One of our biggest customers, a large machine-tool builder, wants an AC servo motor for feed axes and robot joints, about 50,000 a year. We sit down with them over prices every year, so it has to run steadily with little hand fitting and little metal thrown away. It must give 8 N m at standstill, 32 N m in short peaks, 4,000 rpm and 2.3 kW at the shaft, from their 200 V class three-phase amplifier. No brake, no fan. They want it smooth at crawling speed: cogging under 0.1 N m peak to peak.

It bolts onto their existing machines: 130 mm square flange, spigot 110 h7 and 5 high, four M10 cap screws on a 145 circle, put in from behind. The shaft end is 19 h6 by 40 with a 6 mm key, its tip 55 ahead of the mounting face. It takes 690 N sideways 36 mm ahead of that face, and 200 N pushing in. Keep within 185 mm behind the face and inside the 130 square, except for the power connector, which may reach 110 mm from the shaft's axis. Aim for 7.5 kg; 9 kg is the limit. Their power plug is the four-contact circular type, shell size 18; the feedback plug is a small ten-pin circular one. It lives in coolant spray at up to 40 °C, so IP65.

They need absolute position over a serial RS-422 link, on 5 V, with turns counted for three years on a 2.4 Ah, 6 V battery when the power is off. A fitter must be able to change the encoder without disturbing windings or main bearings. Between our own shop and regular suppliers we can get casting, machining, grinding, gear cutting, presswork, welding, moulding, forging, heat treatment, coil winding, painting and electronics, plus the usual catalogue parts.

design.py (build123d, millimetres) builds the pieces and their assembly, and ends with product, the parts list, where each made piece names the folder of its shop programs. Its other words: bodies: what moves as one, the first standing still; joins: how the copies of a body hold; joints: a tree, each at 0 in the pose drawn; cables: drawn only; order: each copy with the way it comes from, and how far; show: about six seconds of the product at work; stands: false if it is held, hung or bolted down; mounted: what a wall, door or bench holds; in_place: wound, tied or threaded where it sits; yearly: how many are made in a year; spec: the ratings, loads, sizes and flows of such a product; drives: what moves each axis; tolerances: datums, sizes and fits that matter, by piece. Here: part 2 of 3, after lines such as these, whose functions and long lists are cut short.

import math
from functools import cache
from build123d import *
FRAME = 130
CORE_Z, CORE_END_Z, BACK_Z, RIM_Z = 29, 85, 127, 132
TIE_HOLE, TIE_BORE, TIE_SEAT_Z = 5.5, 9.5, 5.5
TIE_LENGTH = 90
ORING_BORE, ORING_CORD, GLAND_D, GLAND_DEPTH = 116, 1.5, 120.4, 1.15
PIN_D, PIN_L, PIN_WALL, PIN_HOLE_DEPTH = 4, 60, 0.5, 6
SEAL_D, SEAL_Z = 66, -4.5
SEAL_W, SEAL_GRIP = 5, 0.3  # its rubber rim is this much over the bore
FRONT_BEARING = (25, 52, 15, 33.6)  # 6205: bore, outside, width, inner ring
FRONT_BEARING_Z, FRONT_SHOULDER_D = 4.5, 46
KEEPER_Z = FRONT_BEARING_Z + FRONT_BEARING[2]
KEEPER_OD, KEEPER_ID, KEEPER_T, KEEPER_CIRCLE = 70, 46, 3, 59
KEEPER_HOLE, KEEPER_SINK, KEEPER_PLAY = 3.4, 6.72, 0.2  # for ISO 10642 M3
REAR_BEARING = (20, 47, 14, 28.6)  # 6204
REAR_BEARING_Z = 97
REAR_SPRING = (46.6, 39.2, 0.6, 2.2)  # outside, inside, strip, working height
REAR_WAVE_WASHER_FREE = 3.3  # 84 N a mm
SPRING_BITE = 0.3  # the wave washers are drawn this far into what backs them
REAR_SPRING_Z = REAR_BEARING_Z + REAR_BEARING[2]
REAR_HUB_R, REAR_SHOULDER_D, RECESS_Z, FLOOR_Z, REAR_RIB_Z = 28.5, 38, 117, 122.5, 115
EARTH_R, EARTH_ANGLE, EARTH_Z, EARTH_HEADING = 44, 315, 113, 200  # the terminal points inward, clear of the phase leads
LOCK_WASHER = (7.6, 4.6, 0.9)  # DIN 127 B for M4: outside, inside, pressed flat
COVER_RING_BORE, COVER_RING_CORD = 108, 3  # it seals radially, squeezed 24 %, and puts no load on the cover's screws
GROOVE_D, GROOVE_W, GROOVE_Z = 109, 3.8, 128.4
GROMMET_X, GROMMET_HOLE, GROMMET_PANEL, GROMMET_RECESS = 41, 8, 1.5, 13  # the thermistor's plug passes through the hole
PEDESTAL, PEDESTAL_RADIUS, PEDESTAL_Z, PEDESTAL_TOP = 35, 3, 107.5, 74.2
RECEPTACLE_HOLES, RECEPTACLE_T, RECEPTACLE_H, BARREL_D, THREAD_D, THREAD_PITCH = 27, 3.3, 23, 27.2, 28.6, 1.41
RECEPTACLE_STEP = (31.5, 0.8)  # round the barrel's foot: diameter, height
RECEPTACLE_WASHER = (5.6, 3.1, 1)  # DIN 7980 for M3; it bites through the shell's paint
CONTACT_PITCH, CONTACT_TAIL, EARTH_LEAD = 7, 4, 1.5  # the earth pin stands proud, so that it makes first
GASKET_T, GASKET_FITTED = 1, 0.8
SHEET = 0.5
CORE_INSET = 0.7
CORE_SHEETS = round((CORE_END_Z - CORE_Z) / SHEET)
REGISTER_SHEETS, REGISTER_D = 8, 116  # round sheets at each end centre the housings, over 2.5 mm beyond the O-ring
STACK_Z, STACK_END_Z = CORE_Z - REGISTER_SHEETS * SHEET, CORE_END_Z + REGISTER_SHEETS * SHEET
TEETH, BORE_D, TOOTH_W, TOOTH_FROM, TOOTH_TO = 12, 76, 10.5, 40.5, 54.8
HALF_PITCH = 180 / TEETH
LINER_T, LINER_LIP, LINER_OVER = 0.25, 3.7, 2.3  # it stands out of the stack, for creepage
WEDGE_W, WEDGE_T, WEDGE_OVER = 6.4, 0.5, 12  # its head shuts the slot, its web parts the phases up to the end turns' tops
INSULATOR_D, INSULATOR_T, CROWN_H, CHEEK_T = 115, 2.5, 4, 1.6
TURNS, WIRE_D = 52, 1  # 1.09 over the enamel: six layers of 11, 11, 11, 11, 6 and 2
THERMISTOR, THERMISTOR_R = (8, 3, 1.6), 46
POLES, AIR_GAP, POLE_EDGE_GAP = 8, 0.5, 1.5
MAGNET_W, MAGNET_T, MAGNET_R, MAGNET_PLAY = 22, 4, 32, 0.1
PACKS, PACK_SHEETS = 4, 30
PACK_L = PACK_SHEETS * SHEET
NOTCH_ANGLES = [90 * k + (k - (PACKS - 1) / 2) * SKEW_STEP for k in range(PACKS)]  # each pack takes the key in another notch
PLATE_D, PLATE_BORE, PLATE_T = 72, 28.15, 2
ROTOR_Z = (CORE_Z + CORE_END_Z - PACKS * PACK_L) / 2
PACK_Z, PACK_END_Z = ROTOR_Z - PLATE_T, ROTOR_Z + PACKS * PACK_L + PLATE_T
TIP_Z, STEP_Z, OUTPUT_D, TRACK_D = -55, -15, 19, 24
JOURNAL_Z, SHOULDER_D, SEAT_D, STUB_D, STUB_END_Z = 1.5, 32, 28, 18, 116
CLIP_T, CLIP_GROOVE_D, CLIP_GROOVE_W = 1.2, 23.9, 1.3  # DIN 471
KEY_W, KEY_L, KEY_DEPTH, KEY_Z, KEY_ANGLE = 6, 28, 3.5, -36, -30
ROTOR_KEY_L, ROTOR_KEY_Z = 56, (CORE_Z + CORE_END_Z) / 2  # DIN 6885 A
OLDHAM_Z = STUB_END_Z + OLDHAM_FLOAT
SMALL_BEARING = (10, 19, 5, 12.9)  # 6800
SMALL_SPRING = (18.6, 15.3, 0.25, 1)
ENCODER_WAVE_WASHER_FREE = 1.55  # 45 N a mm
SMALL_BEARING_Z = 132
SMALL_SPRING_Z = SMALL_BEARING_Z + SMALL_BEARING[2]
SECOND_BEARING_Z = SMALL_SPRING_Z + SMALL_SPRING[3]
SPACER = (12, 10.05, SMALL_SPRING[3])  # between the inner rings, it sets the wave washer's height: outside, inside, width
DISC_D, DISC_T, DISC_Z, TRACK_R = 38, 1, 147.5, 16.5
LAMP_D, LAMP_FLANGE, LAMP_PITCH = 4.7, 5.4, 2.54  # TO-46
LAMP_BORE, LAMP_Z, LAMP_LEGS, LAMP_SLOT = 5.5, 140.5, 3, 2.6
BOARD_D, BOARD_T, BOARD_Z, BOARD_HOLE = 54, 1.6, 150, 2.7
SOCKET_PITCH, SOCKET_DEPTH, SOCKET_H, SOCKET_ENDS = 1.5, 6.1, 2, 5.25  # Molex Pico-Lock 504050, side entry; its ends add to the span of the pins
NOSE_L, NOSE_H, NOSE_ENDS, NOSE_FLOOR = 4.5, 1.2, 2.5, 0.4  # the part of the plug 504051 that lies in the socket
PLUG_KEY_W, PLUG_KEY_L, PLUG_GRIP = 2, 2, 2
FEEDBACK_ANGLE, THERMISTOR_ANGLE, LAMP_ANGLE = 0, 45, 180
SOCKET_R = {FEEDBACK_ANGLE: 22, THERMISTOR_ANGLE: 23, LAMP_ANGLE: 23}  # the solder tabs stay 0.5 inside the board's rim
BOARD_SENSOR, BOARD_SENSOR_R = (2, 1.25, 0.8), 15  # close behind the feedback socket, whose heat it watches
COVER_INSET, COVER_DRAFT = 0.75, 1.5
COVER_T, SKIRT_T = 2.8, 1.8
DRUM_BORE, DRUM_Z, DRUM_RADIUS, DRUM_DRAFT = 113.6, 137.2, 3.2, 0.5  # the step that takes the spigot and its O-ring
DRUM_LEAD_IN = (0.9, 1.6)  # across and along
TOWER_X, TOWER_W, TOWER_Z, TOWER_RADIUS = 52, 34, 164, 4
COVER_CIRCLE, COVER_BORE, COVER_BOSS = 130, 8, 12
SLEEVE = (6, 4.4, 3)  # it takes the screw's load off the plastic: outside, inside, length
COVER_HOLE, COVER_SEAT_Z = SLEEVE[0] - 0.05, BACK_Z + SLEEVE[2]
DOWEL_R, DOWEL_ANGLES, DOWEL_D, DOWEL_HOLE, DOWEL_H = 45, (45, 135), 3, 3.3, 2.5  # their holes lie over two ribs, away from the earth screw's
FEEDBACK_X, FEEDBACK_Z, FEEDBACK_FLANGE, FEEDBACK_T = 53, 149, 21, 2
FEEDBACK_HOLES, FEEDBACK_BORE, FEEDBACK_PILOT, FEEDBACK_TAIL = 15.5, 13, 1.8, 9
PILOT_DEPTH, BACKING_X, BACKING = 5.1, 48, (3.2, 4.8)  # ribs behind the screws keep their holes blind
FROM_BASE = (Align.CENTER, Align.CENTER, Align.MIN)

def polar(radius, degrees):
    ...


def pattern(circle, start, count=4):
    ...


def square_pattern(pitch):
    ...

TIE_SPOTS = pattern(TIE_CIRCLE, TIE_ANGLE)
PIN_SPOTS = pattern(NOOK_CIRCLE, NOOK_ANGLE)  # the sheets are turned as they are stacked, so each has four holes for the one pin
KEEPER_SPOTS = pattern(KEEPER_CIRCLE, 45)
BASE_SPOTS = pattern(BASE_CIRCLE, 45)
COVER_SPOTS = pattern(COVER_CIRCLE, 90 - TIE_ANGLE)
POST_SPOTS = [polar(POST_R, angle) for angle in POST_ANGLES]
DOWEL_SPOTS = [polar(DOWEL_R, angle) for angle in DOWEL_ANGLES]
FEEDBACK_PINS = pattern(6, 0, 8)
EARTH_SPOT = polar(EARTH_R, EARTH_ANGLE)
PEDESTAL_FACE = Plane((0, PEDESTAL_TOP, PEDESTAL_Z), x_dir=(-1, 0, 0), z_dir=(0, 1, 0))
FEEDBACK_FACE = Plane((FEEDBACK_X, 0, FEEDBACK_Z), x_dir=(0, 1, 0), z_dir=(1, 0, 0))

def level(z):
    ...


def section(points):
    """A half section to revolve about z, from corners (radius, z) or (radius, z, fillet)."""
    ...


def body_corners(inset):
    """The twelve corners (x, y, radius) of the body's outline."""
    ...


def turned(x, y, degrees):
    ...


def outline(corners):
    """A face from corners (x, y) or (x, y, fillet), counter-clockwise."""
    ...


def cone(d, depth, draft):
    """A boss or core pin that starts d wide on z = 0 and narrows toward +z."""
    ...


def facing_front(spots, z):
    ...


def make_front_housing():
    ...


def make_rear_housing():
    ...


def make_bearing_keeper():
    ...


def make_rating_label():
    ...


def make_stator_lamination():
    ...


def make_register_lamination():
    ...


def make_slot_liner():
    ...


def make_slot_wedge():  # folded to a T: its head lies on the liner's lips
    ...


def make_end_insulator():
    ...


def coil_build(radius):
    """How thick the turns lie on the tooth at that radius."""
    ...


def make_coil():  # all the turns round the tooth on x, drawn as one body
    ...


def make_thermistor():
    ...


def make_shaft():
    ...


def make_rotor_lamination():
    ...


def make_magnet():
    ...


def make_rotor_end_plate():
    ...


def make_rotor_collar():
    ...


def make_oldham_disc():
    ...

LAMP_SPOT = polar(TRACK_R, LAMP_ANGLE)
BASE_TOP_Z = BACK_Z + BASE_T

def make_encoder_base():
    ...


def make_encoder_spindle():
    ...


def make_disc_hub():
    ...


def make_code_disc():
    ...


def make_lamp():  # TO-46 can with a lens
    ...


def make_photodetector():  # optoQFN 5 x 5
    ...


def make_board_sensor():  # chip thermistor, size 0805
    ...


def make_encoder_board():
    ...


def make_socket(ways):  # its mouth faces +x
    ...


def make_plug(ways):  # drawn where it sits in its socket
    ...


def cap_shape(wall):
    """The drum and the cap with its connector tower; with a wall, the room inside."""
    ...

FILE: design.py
def make_encoder_cover():
    under, ceiling, bore, seat = RIM_Z - COVER_T, DRUM_Z - COVER_T, DRUM_BORE / 2, FEEDBACK_FLANGE / 2 + 0.2
    outside, inside = cap_shape(0), cap_shape(COVER_T)
    with BuildPart() as cover:
        extrude(level(BACK_Z) * outline(body_corners(COVER_INSET)), RIM_Z - BACK_Z, taper=COVER_DRAFT)
        fillet(cover.faces().sort_by(Axis.Z)[-1].edges(), 1)
        extrude(level(BACK_Z) * outline(body_corners(COVER_INSET + SKIRT_T)), under - BACK_Z, taper=COVER_DRAFT, mode=Mode.SUBTRACT)
        with facing_front(COVER_SPOTS, under):  # the screws' bosses
            add(cone(COVER_BOSS, under - BACK_Z, 2))
        add(outside)
        with BuildSketch(FEEDBACK_FACE):  # seat of the feedback connector
            add(outline([(-seat - 0.6, DRUM_Z - 1 - FEEDBACK_Z), (seat + 0.6, DRUM_Z - 1 - FEEDBACK_Z), (seat, seat, 2.5), (-seat, seat, 2.5)]))
        extrude(amount=-COVER_T - 0.2)
        add(inside, mode=Mode.SUBTRACT)
        across, along = DRUM_LEAD_IN
        revolve(section([(0, BACK_Z), (bore + across, BACK_Z), (bore - across, BACK_Z + 2 * along), (0, BACK_Z + 2 * along)]), Axis.Z, mode=Mode.SUBTRACT)
        with facing_front(DOWEL_SPOTS, ceiling):  # two dowels clock it
            add(cone(DOWEL_D + 0.4, ceiling - BACK_Z + DOWEL_H, 1.2))
        roof = TOWER_Z - COVER_T + 0.5
        with BuildSketch(level(roof)):
            with Locations((BACKING_X, 0)), GridLocations(0, FEEDBACK_HOLES, 1, 2):
                Rectangle(*BACKING)
        extrude(amount=FEEDBACK_Z - FEEDBACK_HOLES / 2 - BACKING[1] / 2 - roof, taper=0.7)
        with facing_front(COVER_SPOTS, RIM_Z):
            add(cone(COVER_BORE, RIM_Z - COVER_SEAT_Z, 2), mode=Mode.SUBTRACT)
            Cylinder(COVER_HOLE / 2, RIM_Z - BACK_Z, align=FROM_BASE, mode=Mode.SUBTRACT)
        with Locations(FEEDBACK_FACE.location * Rot(180, 0, 0)):
            add(cone(FEEDBACK_BORE + 0.3, PILOT_DEPTH + 2, 1), mode=Mode.SUBTRACT)
            with Locations(*square_pattern(FEEDBACK_HOLES)):
                add(cone(FEEDBACK_PILOT, PILOT_DEPTH, 0.6), mode=Mode.SUBTRACT)
    return cover.part


# ---------------------------------------------------------------- bought parts

def make_inner_ring(bore, outside, width, ring):
    with BuildPart() as inner:
        Cylinder(ring / 2, width, align=FROM_BASE)
        Hole(bore / 2)
        chamfer(inner.edges().filter_by(GeomType.CIRCLE).group_by(SortBy.RADIUS)[0], 0.3)
    return inner.part


def make_outer_ring(bore, outside, width, ring):  # with its balls and seals
    r, lip, land = outside / 2, ring / 2 + 0.1, (outside - (ring - bore)) / 2
    with BuildPart() as outer:
        revolve(section([(lip, 0.3), (land, 0.3), (land, 0), (r - 0.3, 0), (r, 0.3), (r, width - 0.3), (r - 0.3, width), (land, width), (land, width - 0.3), (lip, width - 0.3)]), Axis.Z)
    return outer.part


def make_wave_washer(outside, inside, strip, height):
    wave = (height + SPRING_BITE - strip) / 2
    rims = [Edge.make_spline([(*polar(d / 2, a), wave + wave * math.cos(math.radians(3 * a))) for a in range(0, 360, 10)], periodic=True) for d in (inside, outside)]
    with BuildPart() as washer:
        extrude(Face.make_surface_from_curves(*rims), amount=strip, dir=(0, 0, 1))
    return washer.part


def make_circlip():
    inner, back, lug, gap = CLIP_GROOVE_D / 2, 3, 4.4, 4.2
    with BuildPart() as ring:
        with BuildSketch():
            with Locations((0, 0.2 * back)):
                Circle(inner + 0.8 * back)
            with Locations((-gap, -0.6 * inner), (gap, -0.6 * inner)):
                Rectangle(gap, inner + lug, align=(Align.CENTER, Align.MAX))
            Circle(inner + lug, mode=Mode.INTERSECT)
            Circle(inner, mode=Mode.SUBTRACT)
            Rectangle(gap, inner + 2 * lug, align=(Align.CENTER, Align.MAX), mode=Mode.SUBTRACT)
            with Locations((-gap, -inner - 1.8), (gap, -inner - 1.8)):
                Circle(1, mode=Mode.SUBTRACT)  # for the pliers
        extrude(amount=CLIP_T)
    return ring.part


def make_oil_seal():  # the air side lies on z = 0; the lips are drawn as the shaft opens them
    r, rim, step, band = TRACK_D / 2, (SEAL_D + SEAL_GRIP) / 2, 18.3, (24.5, 28.5)
    with BuildPart() as seal:
        revolve(section([(rim - 0.6, 0), (rim, 0.6), (rim, SEAL_W - 0.5), (rim - 0.4, SEAL_W), (rim - 2, SEAL_W), (rim - 2, 2.2), (r + 2.8, 2.2), (r + 2.8, 4.6), (r + 1.2, 4.6),
                         (r, 3.6), (r + 1, 1.8), (r, 0.9), (r, 0.5), (r + 1.2, 0.5), (r + 1.6, 0.9), (step - 2.2, 0.9),
                         (step - 1.6, 0.2), (step - 0.8, 0.2), (step - 0.6, 1.1), (step - 0.2, 1.1), (step, 0)]), Axis.Z)
        with BuildSketch():  # a shallow ring in the face, crossed by eight ribs
            Circle(band[1])
            Circle(band[0], mode=Mode.SUBTRACT)
            with PolarLocations(sum(band) / 2, 8, 30):
                Rectangle(6, 3, mode=Mode.SUBTRACT)
        extrude(amount=0.4, mode=Mode.SUBTRACT)
    return seal.part


def make_o_ring(bore, cord):
    with BuildPart() as ring:
        Torus((bore + cord) / 2, cord / 2)
    return ring.part


def make_spring_pin():  # as fitted
    with BuildPart() as pin:
        revolve(section([(PIN_D / 2 - PIN_WALL, 0), (PIN_D / 2 - PIN_WALL / 2, 0), (PIN_D / 2, 0.6), (PIN_D / 2, PIN_L - 0.6), (PIN_D / 2 - PIN_WALL / 2, PIN_L),
                         (PIN_D / 2 - PIN_WALL, PIN_L)]), Axis.Z)
        with Locations((0, -PIN_D / 2, 0)):
            Box(0.5, PIN_D, PIN_L, align=FROM_BASE, mode=Mode.SUBTRACT)
    return pin.part


def make_sleeve(outside, inside, length):
    with BuildPart() as sleeve:
        Cylinder(outside / 2, length, align=FROM_BASE)
        Hole(inside / 2)
    return sleeve.part


def make_lock_washer(outside, inside, height):
    with BuildPart() as washer:
        Cylinder(outside / 2, height, align=FROM_BASE)
        Hole(inside / 2)
        with Locations((-outside / 2, 0, 0)):
            Box(outside / 2, 0.3, height, align=FROM_BASE, mode=Mode.SUBTRACT)
    return washer.part


def make_key(length):
    with BuildPart() as key:
        with BuildSketch():
            SlotOverall(length, KEY_W)
        extrude(amount=KEY_W)
        chamfer(key.faces().sort_by(Axis.Z)[0].edges() + key.faces().sort_by(Axis.Z)[-1].edges(), 0.3)
    return key.part


def make_cap_screw(d, length):  # ISO 4762
    head, key = {3: (5.5, 2.5), 4: (7, 3), 5: (8.5, 4)}[d]
    with BuildPart() as screw:
        revolve(section([(0, -length), (0.38 * d, -length), (d / 2, 0.12 * d - length), (d / 2, 0), (head / 2, 0), (head / 2, d, 0.12 * d), (0, d)]), Axis.Z)
        with BuildSketch(level(d)):
            RegularPolygon(key / 2, 6, major_radius=False)
        extrude(amount=-0.55 * d, mode=Mode.SUBTRACT)
    return screw.part


def make_pan_screw(d, length, head, height):  # ISO 7045, ISO 7049
    with BuildPart() as screw:
        revolve(section([(0, -length), (0.38 * d, -length), (d / 2, 0.12 * d - length), (d / 2, 0), (head / 2, 0), (head / 2, height, height / 2), (0, height)]), Axis.Z)
        with BuildSketch(level(height)):
            Rectangle(d, d / 4)
            Rectangle(d / 4, d)
        extrude(amount=-0.55 * height, mode=Mode.SUBTRACT)
    return screw.part


def make_countersunk_screw(length):  # ISO 10642 M3
    d, head, key = 3, KEEPER_SINK, 2
    with BuildPart() as screw:
        revolve(section([(0, -length), (0.4 * d, -length), (d / 2, 0.1 * d - length), (d / 2, (d - head) / 2), (head / 2, 0), (0, 0)]), Axis.Z)
        with BuildSketch():
            RegularPolygon(key / 2, 6, major_radius=False)
        extrude(amount=-0.44 * d, mode=Mode.SUBTRACT)
    return screw.part


INSERT_D, INSERT_FROM, INSERT_TO, CONTACT_D = 19, -8, 8, 2.4
CRIMP_D, CRIMP_BORE, CRIMP_TO = 3.8, 2.7, 3  # the crimp barrels lie deep in the insert
STRAP_W, STRAP_T = 3, 0.6  # the earth pin's spring, which bears on the shell's bare bore
PHASE_SPOTS, EARTH_PIN_SPOT = square_pattern(CONTACT_PITCH)[1:], square_pattern(CONTACT_PITCH)[0]


def make_receptacle_shell():  # coupling thread 1-1/8-18 UNEF below, three bayonet ramps above
    r, thread_z, step_r, step_z = BARREL_D / 2, 7.5, RECEPTACLE_STEP[0] / 2, RECEPTACLE_T + RECEPTACLE_STEP[1]
    crests = [(radius, thread_z + (k + share) * THREAD_PITCH) for k in range(5) for radius, share in ((r, 0), (THREAD_D / 2, 0.4), (THREAD_D / 2, 0.6))]
    with BuildPart(mode=Mode.PRIVATE) as ramp:
        with BuildSketch(Plane.YZ):
            with BuildLine() as track:
                ThreePointArc((-9.8, RECEPTACLE_H - 6.4), (0, RECEPTACLE_H - 5.4), (10.5, RECEPTACLE_H + 0.4))
            SlotArc(track.wire(), 3)
        extrude(amount=BARREL_D)
        Cylinder(r - 0.8, 3 * RECEPTACLE_H, mode=Mode.SUBTRACT)
    with BuildPart() as shell:
        with BuildSketch():
            RectangleRounded(PEDESTAL, PEDESTAL, PEDESTAL_RADIUS)
            with Locations(*square_pattern(RECEPTACLE_HOLES)):
                Circle(3.2 / 2, mode=Mode.SUBTRACT)
            Circle(INSERT_D / 2, mode=Mode.SUBTRACT)
        extrude(amount=RECEPTACLE_T)
        revolve(section([(INSERT_D / 2, INSERT_FROM), (INSERT_D / 2 + 1.2, INSERT_FROM), (INSERT_D / 2 + 1.2, 1), (step_r, 1), (step_r, step_z), (THREAD_D / 2, step_z),
                         (THREAD_D / 2, thread_z - 0.7), *crests, (r, thread_z + 5 * THREAD_PITCH), (r, RECEPTACLE_H - 0.3), (r - 0.3, RECEPTACLE_H), (r - 1.4, RECEPTACLE_H), (r - 1.4, INSERT_TO), (INSERT_D / 2, INSERT_TO)]), Axis.Z)
        with PolarLocations(0, 3, -55):
            add(ramp.part, mode=Mode.SUBTRACT)
        with Locations((0, 2 - r, INSERT_TO)):  # the key for the plug
            Box(2.4, 2, 13, align=FROM_BASE)
    return shell.part


def earth_strap():
    """From the earth pin's barrel out to the shell."""
    with BuildPart() as strap:
        with BuildSketch(level(CRIMP_TO - STRAP_T)):
            Rectangle(INSERT_D, STRAP_W, rotation=45)
            Circle(INSERT_D / 2, mode=Mode.INTERSECT)
            Circle(math.hypot(*EARTH_PIN_SPOT), mode=Mode.SUBTRACT)
            Rectangle(INSERT_D, INSERT_D, align=Align.MIN, mode=Mode.INTERSECT)
        extrude(amount=STRAP_T)
    return strap.part


def make_receptacle_insert():
    with BuildPart() as insert:
        with BuildSketch(level(INSERT_FROM)):
            Circle(INSERT_D / 2)
        extrude(amount=INSERT_TO - INSERT_FROM)
        with facing_front(square_pattern(CONTACT_PITCH), INSERT_FROM):
            CounterBoreHole(CONTACT_D / 2, CRIMP_D / 2, CRIMP_TO - INSERT_FROM)
        add(earth_strap(), mode=Mode.SUBTRACT)
    return insert.part


def make_receptacle_contact(lead=0.0):  # size 12 crimp pin
    tip = RECEPTACLE_H - 3 + lead
    with BuildPart() as contact:
        revolve(section([(0, CRIMP_TO - 1), (CRIMP_BORE / 2, CRIMP_TO - 1), (CRIMP_BORE / 2, -CONTACT_TAIL), (CRIMP_D / 2, -CONTACT_TAIL), (CRIMP_D / 2, CRIMP_TO),
                         (CONTACT_D / 2, CRIMP_TO), (CONTACT_D / 2, tip, 1.1), (0, tip)]), Axis.Z)
    return contact.part


def make_earth_contact():
    pin = make_receptacle_contact(EARTH_LEAD)
    with BuildPart() as contact:
        with Locations(EARTH_PIN_SPOT):
            add(pin)
        add(earth_strap())
    return contact.part


def make_receptacle_gasket():
    with BuildPart() as gasket:
        with BuildSketch():
            RectangleRounded(PEDESTAL, PEDESTAL, PEDESTAL_RADIUS)
            Circle(INSERT_D / 2 + 2.5, mode=Mode.SUBTRACT)
            with Locations(*square_pattern(RECEPTACLE_HOLES)):
                Circle(3.4 / 2, mode=Mode.SUBTRACT)
        extrude(amount=GASKET_T)
    return gasket.part


def make_feedback_connector():
    pins = FEEDBACK_PINS + pattern(2, 0, 2)  # the middle two are spare
    with BuildPart() as connector:
        with BuildSketch():
            RectangleRounded(FEEDBACK_FLANGE, FEEDBACK_FLANGE, 2.5)
            with Locations(*square_pattern(FEEDBACK_HOLES)):
                Circle(2.4 / 2, mode=Mode.SUBTRACT)
        extrude(amount=FEEDBACK_T)
        revolve(section([(0, -6), (6.4, -6), (6.4, 7), (5.9, 7), (5.9, 8.5), (6.4, 8.5), (6.4, 11.5), (6, 12), (5, 12), (5, 4), (0, 4)]), Axis.Z)
        with BuildSketch(level(-FEEDBACK_TAIL)):
            with Locations(*pins):
                Circle(0.4)
        extrude(amount=FEEDBACK_TAIL + 9)
    return connector.part


TERMINAL_T, TERMINAL_L, TERMINAL_BARREL = 0.8, 12, 4.4


def make_earth_terminal():  # the wire leaves along +x
    with BuildPart() as terminal:
        with BuildSketch():
            Circle(4)
            Rectangle(TERMINAL_L - 4, 3.4, align=(Align.MIN, Align.CENTER))
            Circle(4.3 / 2, mode=Mode.SUBTRACT)
        extrude(amount=TERMINAL_T)
        with BuildSketch(Plane.YZ.offset(TERMINAL_L)):
            with Locations((0, TERMINAL_BARREL / 2)):
                Circle(TERMINAL_BARREL / 2)
                Circle(TERMINAL_BARREL / 2 - TERMINAL_T, mode=Mode.SUBTRACT)
        extrude(amount=-5)
    return terminal.part


def make_grommet():  # slit on one side, so that it goes round the leads
    bore, waist, rim, lip = 2.5, GROMMET_HOLE / 2, 6, 1.8
    with BuildPart() as grommet:
        revolve(section([(bore, -lip), (rim, -lip, 0.6), (rim, 0), (waist, 0), (waist, GROMMET_PANEL), (rim, GROMMET_PANEL), (rim, GROMMET_PANEL + lip, 0.6), (bore, GROMMET_PANEL + lip)]), Axis.Z, 358)
    return grommet.part


# ---------------------------------------------------------------- places

MOTOR = Plane((0, 0, FRAME / 2), x_dir=(-1, 0, 0), z_dir=(0, 1, 0)).location
ROTOR = MOTOR * Rot(0, 0, KEY_ANGLE - 90)
RECEPTACLE = MOTOR * PEDESTAL_FACE.offset(GASKET_FITTED).location
FEEDBACK = MOTOR * FEEDBACK_FACE.location
EARTH = MOTOR * Pos(*EARTH_SPOT, EARTH_Z) * Rot(0, 0, EARTH_HEADING) * Rot(180, 0, 0)
FLIP = Rot(180, 0, 0)


def coil_top(radius):
    return STACK_END_Z + CROWN_H + coil_build(radius)


def on_board(angle):
    return MOTOR * Rot(0, 0, angle) * Pos(SOCKET_R[angle], 0, BOARD_Z + BOARD_T)


if __name__ == "__main__":
    stator_sheet, register_sheet, rotor_sheet = make_stator_lamination(), make_register_lamination(), make_rotor_lamination()
    liner, wedge, insulator, coil, magnet, plate = make_slot_liner(), make_slot_wedge(), make_end_insulator(), make_coil(), make_magnet(), make_rotor_end_plate()
    small_inner, small_outer, o_ring, contact = make_inner_ring(*SMALL_BEARING), make_outer_ring(*SMALL_BEARING), make_o_ring(ORING_BORE, ORING_CORD), make_receptacle_contact()
    tie_screw, keeper_screw, short_screw, cover_screw = make_cap_screw(5, TIE_LENGTH), make_countersunk_screw(10), make_cap_screw(3, 10), make_cap_screw(4, 10)
    board_screw, feedback_screw, small_socket, small_plug = make_pan_screw(2.5, 6, 5, 2.1), make_pan_screw(2.2, 6.5, 4, 1.6), make_socket(2), make_plug(2)
    receptacle_screw, receptacle_washer, sleeve = make_pan_screw(3, 12, 5.6, 2.4), make_lock_washer(*RECEPTACLE_WASHER), make_sleeve(*SLEEVE)
    pack_places = [ROTOR * Pos(0, 0, ROTOR_Z + k * PACK_L) * Rot(0, 0, 90 - angle) for k, angle in enumerate(NOTCH_ANGLES)]
    core_levels = [CORE_Z + k * SHEET for k in range(CORE_SHEETS)]
    register_levels = [z + k * SHEET for z in (STACK_Z, CORE_END_Z) for k in range(REGISTER_SHEETS)]
    tooth_angles = [360 * k / TEETH for k in range(TEETH)]
    assembly = Compound(children=[
        MOTOR * make_front_housing(),  # Front housing-1
        MOTOR * make_rear_housing(),  # Rear housing-1
        MOTOR * make_encoder_cover(),  # Encoder cover-1
        *[MOTOR * Pos(0, 0, z) * stator_sheet for z in core_levels],  # Stator lamination
        *[MOTOR * Pos(0, 0, z) * register_sheet for z in register_levels],  # Register lamination
        *[MOTOR * Pos(0, 0, STACK_Z - LINER_OVER) * Rot(0, 0, a + HALF_PITCH) * liner for a in tooth_angles],  # Slot liner
        MOTOR * Pos(0, 0, STACK_Z) * FLIP * insulator,  # End insulator-1
        MOTOR * Pos(0, 0, STACK_END_Z) * insulator,  # End insulator-2
        *[MOTOR * Pos(0, 0, (STACK_Z + STACK_END_Z) / 2) * Rot(0, 0, a) * coil for a in tooth_angles],  # Stator coil
        *[MOTOR * Pos(0, 0, STACK_Z - WEDGE_OVER) * Rot(0, 0, a + HALF_PITCH) * wedge for a in tooth_angles],  # Slot wedge
        MOTOR * Pos(THERMISTOR_R, 0, coil_top(THERMISTOR_R)) * Rot(0, -HALF_PITCH, 0) * make_thermistor(),  # Thermistor-1
        MOTOR * Pos(0, FRAME / 2 - CORE_INSET, (CORE_Z + CORE_END_Z) / 2) * Rot(-90, 0, 0) * make_rating_label(),  # Rating label-1
        *[MOTOR * Pos(0, 0, z) * o_ring for z in (CORE_Z - GLAND_DEPTH / 2, CORE_END_Z + GLAND_DEPTH / 2)],  # Core O-ring
        MOTOR * Pos(0, 0, GROOVE_Z + GROOVE_W / 2) * make_o_ring(COVER_RING_BORE, COVER_RING_CORD),  # Cover O-ring-1
        MOTOR * Pos(*PIN_SPOTS[0], CORE_Z) * make_spring_pin(),  # Stator pin-1
        *[MOTOR * Pos(x, y, TIE_SEAT_Z) * FLIP * tie_screw for x, y in TIE_SPOTS],  # Tie screw
        MOTOR * Pos(0, 0, SEAL_Z) * make_oil_seal(),  # Oil seal-1
        MOTOR * Pos(0, 0, FRONT_BEARING_Z) * make_outer_ring(*FRONT_BEARING),  # Front bearing outer ring-1
        ROTOR * Pos(0, 0, FRONT_BEARING_Z) * make_inner_ring(*FRONT_BEARING),  # Front bearing inner ring-1
        MOTOR * Pos(0, 0, KEEPER_Z) * make_bearing_keeper(),  # Bearing keeper-1
        *[MOTOR * Pos(x, y, KEEPER_Z + KEEPER_T) * keeper_screw for x, y in KEEPER_SPOTS],  # Keeper screw, thread lock
        MOTOR * Pos(0, 0, REAR_BEARING_Z) * make_outer_ring(*REAR_BEARING),  # Rear bearing outer ring-1
        ROTOR * Pos(0, 0, REAR_BEARING_Z) * make_inner_ring(*REAR_BEARING),  # Rear bearing inner ring-1
        MOTOR * Pos(0, 0, REAR_SPRING_Z) * make_wave_washer(*REAR_SPRING),  # Rear wave washer-1
        ROTOR * make_shaft(),  # Shaft-1
        ROTOR * Pos(0, OUTPUT_D / 2 - KEY_DEPTH, KEY_Z) * Rot(-90, 0, 90) * make_key(KEY_L),  # Key-1
        ROTOR * Pos(0, SEAT_D / 2 - KEY_DEPTH, ROTOR_KEY_Z) * Rot(-90, 0, 90) * make_key(ROTOR_KEY_L),  # Rotor key-1
        ROTOR * Pos(0, 0, FRONT_BEARING_Z - CLIP_T) * make_circlip(),  # Circlip-1
        *[pack * Pos(0, 0, k * SHEET) * rotor_sheet for pack in pack_places for k in range(PACK_SHEETS)],  # Rotor lamination
        *[pack * Rot(0, 0, 360 * k / POLES) * Pos(MAGNET_R, 0) * magnet for pack in pack_places for k in range(POLES)],  # Rotor magnet
        *[ROTOR * Pos(0, 0, z) * plate for z in (PACK_Z, PACK_END_Z - PLATE_T)],  # Rotor end plate
        ROTOR * Pos(0, 0, PACK_END_Z) * make_rotor_collar(),  # Rotor collar-1
        MOTOR * PEDESTAL_FACE.offset((GASKET_FITTED - GASKET_T) / 2).location * make_receptacle_gasket(),  # Receptacle gasket-1
        RECEPTACLE * make_receptacle_shell(),  # Power receptacle shell-1
        RECEPTACLE * make_receptacle_insert(),  # Power receptacle insert-1
        *[RECEPTACLE * Pos(x, y) * contact for x, y in PHASE_SPOTS],  # Power receptacle contact
        RECEPTACLE * make_earth_contact(),  # Power receptacle earth contact-1
        *[RECEPTACLE * Pos(x, y, RECEPTACLE_T) * receptacle_washer for x, y in square_pattern(RECEPTACLE_HOLES)],  # Receptacle lock washer
        *[RECEPTACLE * Pos(x, y, RECEPTACLE_T + RECEPTACLE_WASHER[2]) * receptacle_screw for x, y in square_pattern(RECEPTACLE_HOLES)],  # Receptacle screw, thread lock
        EARTH * make_earth_terminal(),  # Earth terminal-1
        EARTH * Pos(0, 0, TERMINAL_T) * make_lock_washer(*LOCK_WASHER),  # Earth lock washer-1
        EARTH * Pos(0, 0, TERMINAL_T + LOCK_WASHER[2]) * make_cap_screw(4, 8),  # Earth screw-1
        MOTOR * Pos(GROMMET_X, 0, FLOOR_Z) * make_grommet(),  # Grommet-1
        ROTOR * Pos(0, 0, OLDHAM_Z) * make_oldham_disc(),  # Oldham disc-1
        MOTOR * make_encoder_base(),  # Encoder base-1
        *[MOTOR * Pos(x, y, BASE_TOP_Z) * short_screw for x, y in BASE_SPOTS],  # Encoder screw, thread lock
        ROTOR * make_encoder_spindle(),  # Encoder spindle-1
        *[MOTOR * Pos(0, 0, z) * small_outer for z in (SMALL_BEARING_Z, SECOND_BEARING_Z)],  # Encoder bearing outer ring
        *[ROTOR * Pos(0, 0, z) * small_inner for z in (SMALL_BEARING_Z, SECOND_BEARING_Z)],  # Encoder bearing inner ring
        MOTOR * Pos(0, 0, SMALL_SPRING_Z) * make_wave_washer(*SMALL_SPRING),  # Encoder wave washer-1
        ROTOR * Pos(0, 0, SMALL_SPRING_Z) * make_sleeve(*SPACER),  # Encoder spacer-1
        ROTOR * make_disc_hub(),  # Disc hub-1
        ROTOR * Pos(0, 0, DISC_Z) * make_code_disc(),  # Encoder code disc-1
        MOTOR * Pos(*LAMP_SPOT, LAMP_Z) * make_lamp(),  # Encoder lamp-1
        MOTOR * Pos(0, 0, BOARD_Z) * make_encoder_board(),  # Encoder board-1
        MOTOR * Pos(*LAMP_SPOT, BOARD_Z) * FLIP * make_photodetector(),  # Photodetector-1
        MOTOR * Pos(BOARD_SENSOR_R, 0, BOARD_Z + BOARD_T) * make_board_sensor(),  # Board sensor-1
        *[MOTOR * Pos(x, y, BOARD_Z + BOARD_T) * board_screw for x, y in POST_SPOTS],  # Board screw, thread lock
        on_board(FEEDBACK_ANGLE) * make_socket(8),  # Feedback socket-1
        on_board(FEEDBACK_ANGLE) * make_plug(8),  # Feedback plug-1
        *[on_board(a) * small_socket for a in (THERMISTOR_ANGLE, LAMP_ANGLE)],  # Two-way socket
        *[on_board(a) * small_plug for a in (THERMISTOR_ANGLE, LAMP_ANGLE)],  # Two-way plug
        FEEDBACK * make_feedback_connector(),  # Feedback connector-1
        *[FEEDBACK * Pos(x, y, FEEDBACK_T) * feedback_screw for x, y in square_pattern(FEEDBACK_HOLES)],  # Connector screw
        *[MOTOR * Pos(x, y, BACK_Z) * sleeve for x, y in COVER_SPOTS],  # Cover sleeve
        *[MOTOR * Pos(x, y, COVER_SEAT_Z) * cover_screw for x, y in COVER_SPOTS],  # Cover screw, thread lock
    ])

# ---------------------------------------------------------------- wiring

def way(x, y, z, heading):
    """A cable's point and heading, from the motor's own coordinates."""
    return ["stator", [-x, z, FRAME / 2 + y], [-heading[0], heading[2], heading[1]]]


FORWARD, REARWARD, DOWNWARD = (0, 0, -1), (0, 0, 1), (0, -1, 0)
PHASES = [(240, 44), (270, 47.5), (300, 51)]  # U, V, W: the tooth that takes the lead, radius of the crossovers
CROSSOVER_Z, TAP_OFF, SWING = 105.5, 4, 10
LEAD_Z = 111.5
CRIMP_Y, INSERT_Y = (PEDESTAL_TOP + GASKET_FITTED - depth for depth in (CONTACT_TAIL, -INSERT_FROM))
SLACK_X, SLACK_Z = -15, 159.5
LOOP_R = 33  # the thin leads pass round the board here
PLUG_R = {angle: radius + SOCKET_DEPTH / 2 + PLUG_GRIP for angle, radius in SOCKET_R.items()}
PLUG_Z = BOARD_Z + BOARD_T + NOSE_FLOOR + NOSE_H / 2


def crossover(start, start_r, end, end_r):
    """Sleeved wire from one coil's end turn, clockwise behind the others, to the next."""
    count = 3 if start - end > 45 else 2
    angles = [start - SWING - (start - end - 2 * SWING) * k / (count - 1) for k in range(count)]
    radii = [start_r + (end_r - start_r) * (k + 1) / (count + 1) for k in range(count)]
    return {"d": 1.8, "finish": "#b5651d plastic", "through": [
        way(*polar(start_r, start), coil_top(start_r), REARWARD),
        *[way(*polar(r, a), CROSSOVER_Z, (*polar(1, a - 90), 0)) for r, a in zip(radii, angles)],
        way(*polar(end_r, end), coil_top(end_r), FORWARD)]}


def pin_tail(side, row):
    """From a pin's crimp barrel out through the back of the insert."""
    return [way(side * CONTACT_PITCH / 2, y, PEDESTAL_Z + row * CONTACT_PITCH / 2, DOWNWARD) for y in (CRIMP_Y, INSERT_Y - 2)]


def sweep(stations, hand):
    """A lead's way round the room behind the winding, through (angle, radius, z); hand 1 is counter-clockwise."""
    return [way(*polar(r, a), z, (*polar(1, a + hand * 90), 0)) for a, r, z in stations]


def phase_lead(phase, colour, start, stations, hand):
    """It lies half way round the room, and gives 45 mm or more when drawn in to the hub: enough to push its pin into the lifted receptacle."""
    angle, radius = PHASES[phase]
    return {"d": 2.6, "finish": f"{colour} plastic", "through": [*start, *sweep(stations, hand), way(*polar(radius, angle + TAP_OFF), coil_top(radius), FORWARD)]}


def into_plug(angle, aside):
    return way(*turned(PLUG_R[angle], aside, angle), PLUG_Z, (*polar(-1, angle), 0))


def thermistor_lead(side):
    """A loop under the cap lets its plug be drawn through the grommet's hole while the rear housing is still held off."""
    aside, x = side * SOCKET_PITCH / 2, THERMISTOR_R - 0.4
    loop = [(-25, 136, (*polar(1, -115), 0)), (-50, 141, REARWARD), (-25, 146, (*polar(1, 65), 0)), (20, 143, (*polar(1, 110), 0)), (THERMISTOR_ANGLE, PLUG_Z - 5, REARWARD)]
    return {"d": 0.8, "finish": "#3060b0 plastic", "through": [
        way(x, aside, coil_top(THERMISTOR_R) + THERMISTOR[2], REARWARD), way(x, aside, CROSSOVER_Z + 2, REARWARD),
        way(GROMMET_X, aside, FLOOR_Z - 2, REARWARD), way(GROMMET_X, aside, BACK_Z + 2, REARWARD),
        *[way(*polar(LOOP_R + aside, angle), z, heading) for angle, z, heading in loop], into_plug(THERMISTOR_ANGLE, aside)]}


def lamp_lead(side, colour):
    aside, out = side * SOCKET_PITCH / 2, (*polar(1, LAMP_ANGLE), 0)
    leg = way(*polar(TRACK_R + side * LAMP_PITCH / 2, LAMP_ANGLE), LAMP_Z - LAMP_LEGS, FORWARD)
    stations = [(TRACK_R + 6, BASE_TOP_Z + 2, out), (PLUG_R[LAMP_ANGLE], BASE_TOP_Z + 2, out), (LOOP_R, BASE_TOP_Z + 7, REARWARD), (LOOP_R, PLUG_Z - 5, REARWARD)]
    return {"d": 0.8, "finish": f"{colour} plastic", "through": [leg, *[way(*turned(r, aside, LAMP_ANGLE), z, heading) for r, z, heading in stations], into_plug(LAMP_ANGLE, aside)]}


def feedback_lead(k, colour):
    """A loop over the board lets the cover be laid aside while the plug is pushed in."""
    y, z = sorted(FEEDBACK_PINS, key=lambda pin: (round(pin[0], 1), pin[1]))[k]
    aside, side, rank = (k - 3.5) * SOCKET_PITCH, 1 if k > 3 else -1, 3.5 - abs(k - 3.5)
    beside, bend, drop = side * (7 + rank * 0.9), 2.8 + rank * SOCKET_PITCH, (SLACK_Z - PLUG_Z) / 2
    inward, back, turn_x = (-1, 0, 0), (1, 0, 0), PLUG_R[FEEDBACK_ANGLE] + 1
    return {"d": 0.8, "finish": f"{colour} plastic", "through": [
        way(FEEDBACK_X - FEEDBACK_TAIL, y, FEEDBACK_Z + z, inward), way(LOOP_R, beside, PLUG_Z + 1, (-1, 0, 0.9)), way(SOCKET_R[FEEDBACK_ANGLE] - 2, beside, SLACK_Z, inward),
        way(SLACK_X, aside + 2 * side * bend, SLACK_Z, inward), way(SLACK_X - bend, aside + side * bend, SLACK_Z, (0, -side, 0)), way(SLACK_X, aside, SLACK_Z, back),
        way(turn_x, aside, SLACK_Z, back), way(turn_x + drop, aside, SLACK_Z - drop, FORWARD), into_plug(FEEDBACK_ANGLE, aside)]}


def names(piece, count):
    return [f"{piece}-{k + 1}" for k in range(count)]


def put(copies, side, travel):
    return {"put": [copies] if isinstance(copies, str) else copies, "from": side, "travel": travel}


def screw(name, finish="blackened steel"):
    return {"bought": name, "finish": finish}


def made(folder, material, finish, **more):
    return {"folder": folder, "material": material, "finish": finish, **more}


def bought(name, material, finish, grams, **more):
    return {"bought": name, "material": material, "finish": finish, "grams": grams, **more}


FRONT, REAR, ABOVE, FAR_SIDE = [0, -1, 0], [0, 1, 0], [0, 0, 1], [-1, 0, 0]
BLACK = "#1f1f1d paint"
JOURNAL_BAND = [0, 0.011]  # from size up to the top of k5
KEYWAY_BAND = [-0.012, 0.018]  # 6 P9
SLOT_FLANK, TONGUE_BAND = 0.017, 0.05  # each flank of a drive slot, and a tongue's width, plus or minus: the grip stays between 0.02 and 0.18
SMALL_BEARING_NAME = "ball bearing 6800, 10 x 19 x 5, sealed, clearance C3"  # its fit widens the thin inner ring
RECEPTACLE_NAME = "circular power receptacle, shell size 18, 4 crimp pin contacts, earth pin leading and bonded to the shell, 250 V, 23 A, IP67 connector"
registers = names("Register lamination", 2 * REGISTER_SHEETS)
stator_stack = registers[:REGISTER_SHEETS] + names("Stator lamination", CORE_SHEETS) + registers[REGISTER_SHEETS:]
rotor_stack, magnets = names("Rotor lamination", PACKS * PACK_SHEETS), names("Rotor magnet", PACKS * POLES)
packs = [(rotor_stack[k * PACK_SHEETS:(k + 1) * PACK_SHEETS], magnets[k * POLES:(k + 1) * POLES]) for k in range(PACKS)]
coils, liners, wedges = names("Stator coil", TEETH), names("Slot liner", TEETH), names("Slot wedge", TEETH)


def outward(angle):
    x, y = polar(1, angle)
    return [-x, 0, y]


product = {
    "name": "AC servo motor, 130 mm frame, 8 N m",
    "yearly": 50000,
    "pieces": {
        "Front housing": made("front_housing", "aluminium A380", "aluminium"),  # face and spigot are bare, the sides painted black
        "Rear housing": made("rear_housing", "aluminium A380", BLACK),
        "Encoder cover": made("encoder_cover", "PBT-GF30 V0", "#b5122e plastic"),
        "Stator lamination": made("stator_lamination", "electrical steel M400-50A", BLACK),  # only the rim is painted, on the finished motor; holes and the stack's two ends are bare
        "Register lamination": made("register_lamination", "electrical steel M400-50A", "grey steel"),
        "End insulator": made("end_insulator", "PPS-GF40", "black plastic"),
        "Rating label": made("rating_label", "PET", "#f5c400 plastic"),
        "Bearing keeper": made("bearing_keeper", "steel C45", "zinc steel"),
        "Shaft": made("shaft", "steel C45", "bright steel"),
        "Rotor lamination": made("rotor_lamination", "electrical steel M400-50A", "grey steel"),
        "Rotor end plate": made("rotor_end_plate", "stainless steel 304", "stainless steel"),
        "Rotor collar": made("rotor_collar", "alloy steel 42CrMo4", "bright steel"),
        "Oldham disc": made("oldham_disc", "PPSU", "#c9b58a plastic"),
        "Encoder base": made("encoder_base", "aluminium A380", "aluminium"),
        "Encoder spindle": made("encoder_spindle", "stainless steel 420", "stainless steel"),  # of the hub's steel, so that it doesn't widen the hub when warm
        "Disc hub": made("disc_hub", "stainless steel 420", "stainless steel"),  # chrome steel, which grows with heat nearly as the glass disc does
        "Encoder board": made("encoder_board", "FR4", "green"),
        "Stator coil": bought(f"enamelled copper winding wire {WIRE_D:.1f} mm, grade 2, class H, {TURNS} turns", "copper", "copper", 66),  # each coil's turns are one body
        "Slot liner": bought("aramid slot insulation paper 0.25 x 53 x 68.6, creased", "card", "white plastic", 0.9),
        "Slot wedge": bought("aramid slot wedge and phase separator, folded T strip 6.4 x 17 x 0.5, 88 long", "card", "white plastic", 1),
        "Thermistor": bought("NTC thermistor 10 k, 200 C, with leads, double sleeved for 4 kV", "epoxy", "#3060b0 plastic", 0.3),
        "Rotor magnet": bought("neodymium block magnet N40SH, 22 x 4 x 14.8, nickel plated", "NdFeB", "nickel", 9.8),
        "Rotor key": bought("parallel key DIN6885 A 6 x 6 x 56, steel C45", "steel C45", "bright steel", 15.4),
        "Core O-ring": {"bought": "ORING 116x1.5", "material": "rubber FKM", "finish": "black rubber"},
        "Cover O-ring": {"bought": "ORING 108x3", "material": "rubber FKM", "finish": "black rubber"},
        "Stator pin": bought("slotted spring pin ISO 13337 4 x 60, light duty, 8 kN", "spring steel", "oiled spring steel", 2.5),
        "Oil seal": bought("rotary shaft seal 24 x 66 x 5, type AS, fkm", "rubber", "black rubber", 26),  # FKM on a steel case, with a garter spring
        # all four bearings are sealed and greased for life
        "Front bearing outer ring": {"bought": "BEARING 6205"},
        "Front bearing inner ring": {"bought": "BEARING 6205"},
        "Rear bearing outer ring": {"bought": "BEARING 6204"},
        "Rear bearing inner ring": {"bought": "BEARING 6204"},
        "Encoder bearing outer ring": {"bought": SMALL_BEARING_NAME, "material": "steel", "finish": "bright steel"},
        "Encoder bearing inner ring": {"bought": SMALL_BEARING_NAME, "material": "steel", "finish": "bright steel"},
        "Rear wave washer": bought(f"wave spring washer for bearing 6204, 46.6 x 39.2 x 0.6, {REAR_WAVE_WASHER_FREE} free, 90 N", "spring steel", "bright steel", 2.3, flexible=True),
        "Encoder wave washer": bought(f"wave spring washer for a 19 mm seat, 18.6 x 15.3 x 0.25, {ENCODER_WAVE_WASHER_FREE} free, 25 N", "spring steel", "bright steel", 0.2, flexible=True),
        "Encoder spacer": bought("ground shim ring for a bearing's inner ring, 10 x 12 x 1", "stainless steel 304", "stainless steel", 0.3),
        "Circlip": bought("shaft circlip DIN 471 25 x 1.2, groove 23.9 x 1.3", "spring steel", "blackened spring steel", 1.8),
        "Key": bought("parallel key DIN6885 A 6 x 6 x 28, steel C45", "steel C45", "bright steel", 7.6),
        # the tie screws are tightened to 5 N m, the keeper's to 0.5 N m, the cover's to 1.5 N m on their sleeves
        "Tie screw": screw("ISO4762 M5x90"),
        "Keeper screw, thread lock": screw("ISO10642 M3x10"),
        "Receptacle screw, thread lock": screw("ISO7045 M3x12"),
        "Receptacle lock washer": bought("spring lock washer M3, DIN 7980, 3.1 x 5.6 x 1, captive on its screw", "spring steel", "blackened spring steel", 0.1),
        "Encoder screw, thread lock": screw("ISO4762 M3x10"),
        "Earth screw": screw("ISO4762 M4x8", "zinc steel"),
        "Cover screw, thread lock": screw("ISO4762 M4x10"),
        "Cover sleeve": bought("compression limiter for M4, 6 x 4.4 x 3", "stainless steel 304", "stainless steel", 0.3),
        "Board screw, thread lock": screw("ISO7045 M2.5x6", "zinc steel"),
        "Connector screw": screw("TAPPING 2.2x6.5", "zinc steel"),
        "Power receptacle shell": bought(RECEPTACLE_NAME, "aluminium", "#232321 paint", 22),
        "Power receptacle insert": bought(RECEPTACLE_NAME, "pa66", "black plastic", 6),
        "Power receptacle contact": bought(RECEPTACLE_NAME, "brass, silver plated", "silver", 1.3),
        "Power receptacle earth contact": bought(RECEPTACLE_NAME, "brass, silver plated", "silver", 1.4),
        "Receptacle gasket": bought("flange gasket for shell size 18, 1 mm, nbr", "rubber NBR", "black rubber", 0.9),
        "Earth terminal": bought("crimp ring terminal M4, bare, 1.5-2.5 mm2", "copper, tinned", "tin", 0.6),
        "Earth lock washer": bought("spring lock washer M4, DIN 127 B, 4.1 x 7.6 x 0.9", "spring steel", "zinc steel", 0.2),
        "Grommet": bought("slit rubber grommet for an 8 mm hole, 8 x 5, 1.5 mm panel, silicone", "silicone", "black rubber", 0.5),
        "Encoder code disc": bought("glass code disc 38 x 12.2 x 1 for an absolute optical encoder", "glass", "clear", 2.5),
        "Encoder lamp": bought("infrared LED 850 nm, TO-46 with lens, 20 mA, -40 to 125 C", "steel", "gold", 0.4),
        "Photodetector": bought("photodiode array chip for absolute optical encoders, QFN 5 x 5, 3.3 V, -40 to 125 C", "epoxy", "black plastic", 0.1),
        "Board sensor": bought("NTC chip thermistor 10 k, 1 %, size 0805, -40 to 125 C", "epoxy", "black plastic", 0.01),
        "Feedback socket": bought("Molex Pico-Lock board socket 504050-0891, 8 ways, side entry, gold contacts, 2 A, -40 to 105 C", "polyamide", "black plastic", 0.3),
        "Feedback plug": bought("Molex Pico-Lock cable plug 504051-0801, 8 ways, gold contacts, 2 A, -40 to 105 C", "polyamide", "black plastic", 0.2),
        "Two-way socket": bought("Molex Pico-Lock board socket 504050-0291, 2 ways, side entry, gold contacts, 2 A, -40 to 105 C", "polyamide", "black plastic", 0.1),
        "Two-way plug": bought("Molex Pico-Lock cable plug 504051-0201, 2 ways, gold contacts, 2 A, -40 to 105 C", "polyamide", "black plastic", 0.1),
        "Feedback connector": bought("circular connector, 10 pins, flange with moulded-in seal, 3 A, IP67", "pa66", "black plastic", 5),
    },
    "bodies": {
        "stator": ["Front housing-1"],
        "rotor": ["Shaft-1", "Key-1", "Rotor key-1", "Circlip-1", *rotor_stack, *magnets, *names("Rotor end plate", 2), "Rotor collar-1", "Front bearing inner ring-1",
                  "Rear bearing inner ring-1", "Oldham disc-1", "Encoder spindle-1", *names("Encoder bearing inner ring", 2), "Encoder spacer-1", "Disc hub-1", "Encoder code disc-1"],
    },
    "joins": [
        *[[a, b, "glue"] for stack in (stator_stack, rotor_stack) for a, b in zip(stack, stack[1:])],  # baked bonding varnish
        *[[liner, "Register lamination-1", "glue"] for liner in liners],  # impregnating varnish
        *[[wedge, liner, "glue"] for wedge, liner in zip(wedges, liners)],
        ["End insulator-1", registers[0], "glue"], ["End insulator-2", registers[-1], "glue"],
        *[[coil, insulator, "glue"] for coil in coils for insulator in names("End insulator", 2)],
        ["Thermistor-1", "Stator coil-1", "glue"],
        ["Rating label-1", f"Stator lamination-{CORE_SHEETS // 2}", "glue"],
        *[[magnet, sheets[PACK_SHEETS // 2], "glue"] for sheets, blocks in packs for magnet in blocks],
        ["Rotor end plate-1", rotor_stack[0], "glue"], ["Rotor end plate-2", rotor_stack[-1], "glue"],
        *[["Stator pin-1", part, "press"] for part in (*names("Stator lamination", CORE_SHEETS)[1:], "Rear housing-1")],  # its chamfer lies in the first sheet
        *[[sheets[PACK_SHEETS // 2], "Shaft-1", "glue"] for sheets, _ in packs],  # retaining compound along the whole seat takes the play from the key
        ["Rotor collar-1", "Shaft-1", "press"],  # shrunk on
        ["Key-1", "Shaft-1", "press"], ["Rotor key-1", "Shaft-1", "press"], ["Circlip-1", "Shaft-1", "snap"],
        ["Front bearing inner ring-1", "Shaft-1", "press"], ["Rear bearing inner ring-1", "Shaft-1", "press"],
        ["Oil seal-1", "Front housing-1", "press"], ["Grommet-1", "Rear housing-1", "snap"],
        ["Cover O-ring-1", "Rear housing-1", "snap"],  # stretched over the spigot into its groove
        *[[sleeve, "Encoder cover-1", "press"] for sleeve in names("Cover sleeve", 4)],
        *[[ring, "Encoder spindle-1", "press"] for ring in names("Encoder bearing inner ring", 2)],
        ["Encoder bearing outer ring-2", "Encoder base-1", "glue"],
        ["Disc hub-1", "Encoder spindle-1", "glue"],
        ["Encoder code disc-1", "Disc hub-1", "glue"],  # soda-lime glass; UV-cured epoxy on the flange only, the gap round the pilot stays dry
        ["Encoder lamp-1", "Encoder base-1", "glue"],
        *[[part, "Encoder board-1", "solder"] for part in ("Photodetector-1", "Board sensor-1", "Feedback socket-1", *names("Two-way socket", 2))],
        ["Feedback plug-1", "Feedback socket-1", "press"], ["Two-way plug-1", "Two-way socket-1", "press"], ["Two-way plug-2", "Two-way socket-2", "press"],  # they latch
    ],
    "joints": [{"name": "shaft", "type": "hinge", "on": "stator", "moves": "rotor", "at": [0, FRONT_BEARING_Z + FRONT_BEARING[2] / 2, FRAME / 2], "axis": [0, 1, 0]}],
    # Two parallel paths of 104 turns a phase, 0.21 ohm, at 0.88 mWb a pole give 0.75 N m an ampere: 11 A at stall (11.5 hot), 46 A at peak (52 hot),
    # and 188 V between lines at 4000 rpm. The four packs' skew leaves under 0.02 N m of cogging.
    "drives": [{"joint": "shaft", "by": ["Stator lamination-1", "Rotor lamination-1"], "rated": 8, "peak": 32, "speed": 4000 * 6, "brake": False}],
    # Motor rail: the amplifier's three phases, 200 V class, 11.5 A lasting and 52 A peak, by the power receptacle and three leads of 2 mm2 to the coils.
    # Earth: the fourth contact, which is bonded to the receptacle's shell, by a green and yellow lead to its own screw in the rear housing; the stator pin carries it to the sheets, the tie screws to the flange.
    # Encoder rail: 5 V, 0.15 A, and the 6 V backup battery, from the amplifier by the feedback connector and the eight-way lead to J1, with two RS-422 pairs.
    # On the battery the transceiver is shut down, and lamp, detector and thermistor are on for 20 microseconds 50 times a second: 0.06 mA in all, four years on 2.4 Ah.
    # Lamp: 20 mA from Q1 by J3. Thermistor: by J2 to the controller's converter. The board's own sensor goes to the same converter and sets off the overheat alarm at 100 C. There is no brake or fan; breaker, current limit and stop circuit are in the amplifier's cabinet.
    # The leads at J1, J2 and J3 are AWG 28 in ETFE for 150 C, crimped to Pico-Lock terminals 504052.
    "cables": [
        phase_lead(0, "red", pin_tail(1, 1), [(a, 51, LEAD_Z) for a in (70, 35, 0, -35)] + [(a, 45, LEAD_Z - 3.4) for a in (-78, -98)], -1),
        phase_lead(1, "white", pin_tail(1, -1), [(70, 54, LEAD_Z - 5)] + [(a, 54.5, LEAD_Z - 2) for a in (35, 0, -35)] + [(-56, 54.5, LEAD_Z - 2.8), (-74, 50, LEAD_Z - 2.8)], -1),
        phase_lead(2, "black", pin_tail(-1, -1), [(110, 54, LEAD_Z - 5)] + [(a, 54.5, LEAD_Z - 2) for a in (145, 180, 215, 250)] + [(292, 51, LEAD_Z + 2)], 1),
        {"d": 2.6, "finish": "#5aa02c plastic", "through": [  # earth
            *pin_tail(-1, 1), *sweep([(a, 51, LEAD_Z) for a in (110, 145, 180, 215, 250)] + [(278, 42.5, LEAD_Z)], 1),
            way(*(Vector(EARTH_SPOT) + Vector(polar(TERMINAL_L, EARTH_HEADING))).to_tuple()[:2], EARTH_Z - TERMINAL_BARREL / 2, (*polar(-1, EARTH_HEADING), 0))]},
        # a phase's four coils form a ring: two, wound opposite to the others, lie each way from its lead to the star point
        *[crossover(first - 90 * k - TAP_OFF, r, first - 90 * (k + 1) + TAP_OFF, r) for first, r in PHASES for k in range(4)],
        *[crossover(a - 90 - TAP_OFF, r, b - 90 - TAP_OFF, s) for (b, s), (a, r) in zip(PHASES, PHASES[1:])],  # the star point
        thermistor_lead(1), thermistor_lead(-1), lamp_lead(1, "red"), lamp_lead(-1, "black"),
        *[feedback_lead(k, colour) for k, colour in enumerate(("red", "black", "brown", "grey", "yellow", "green", "blue", "white"))],
    ],
    "order": [
        {"group": "stator", "steps": [
            {"put": [stator_stack[0]]}, *[put(sheet, REAR, 3) for sheet in stator_stack[1:]],
            put("Stator pin-1", REAR, 58), put(liners, REAR, 70), put("End insulator-1", FRONT, 5), put("End insulator-2", REAR, 5),
            {"put": coils, "in_place": "wound"}, put(wedges, REAR, 90), put("Thermistor-1", REAR, 10), put("Core O-ring-1", FRONT, 19), put("Core O-ring-2", REAR, 19)]},
        *[{"group": f"pack {k + 1}", "steps": [{"put": sheets[:1]}, *[put(sheet, REAR, 3) for sheet in sheets[1:]], put(blocks, REAR, 17)]} for k, (sheets, blocks) in enumerate(packs)],
        {"group": "rotor", "steps": [
            {"put": ["Shaft-1"]}, put("Rotor end plate-1", REAR, 93), put("Rotor key-1", outward(KEY_ANGLE), 6),
            *[put(f"@pack {k + 1}", REAR, 91 - k * PACK_L) for k in range(PACKS)], put("Rotor end plate-2", REAR, 31), put("Rotor collar-1", REAR, 29),
            put(["Rear bearing outer ring-1", "Rear bearing inner ring-1"], REAR, 24)]},
        {"group": "rear end", "steps": [
            {"put": ["Rear housing-1"]}, put("Earth terminal-1", FRONT, 30), put("Earth lock washer-1", FRONT, 30),
            put("Earth screw-1", FRONT, 38), put("Rear wave washer-1", FRONT, 30)]},
        {"group": "board", "steps": [
            {"put": ["Encoder board-1"]}, put("Photodetector-1", FRONT, 5), put(["Board sensor-1", "Feedback socket-1", *names("Two-way socket", 2)], REAR, 5)]},
        {"group": "spindle", "steps": [  # each bearing is pressed by its inner ring: the first to the neck, the second to the spacer
            {"put": ["Encoder spindle-1"]}, put(["Encoder bearing outer ring-1", "Encoder bearing inner ring-1"], REAR, 19), put("Encoder spacer-1", REAR, 14),
            put("Encoder wave washer-1", REAR, 14), put(["Encoder bearing outer ring-2", "Encoder bearing inner ring-2"], REAR, 13)]},
        {"group": "encoder", "steps": [  # the disc is centred, and then the board, by the detector's signals
            {"put": ["Encoder base-1"]}, put("Encoder lamp-1", REAR, 14), put("@spindle", FRONT, 27),
            put("Disc hub-1", REAR, 9), put("Encoder code disc-1", REAR, 5), put("@board", REAR, 5), put(names("Board screw, thread lock", 3), REAR, 8),
            put("Two-way plug-2", outward(LAMP_ANGLE), 8)]},
        {"group": "cover", "steps": [
            {"put": ["Encoder cover-1"]}, put(names("Cover sleeve", 4), REAR, 7), put("Feedback connector-1", FAR_SIDE, 12), put(names("Connector screw", 4), FAR_SIDE, 9)]},
        {"put": ["Front housing-1"]},
        put(["Front bearing outer ring-1", "Front bearing inner ring-1"], REAR, 27), put("Bearing keeper-1", REAR, 12), put(names("Keeper screw, thread lock", 4), REAR, 19),
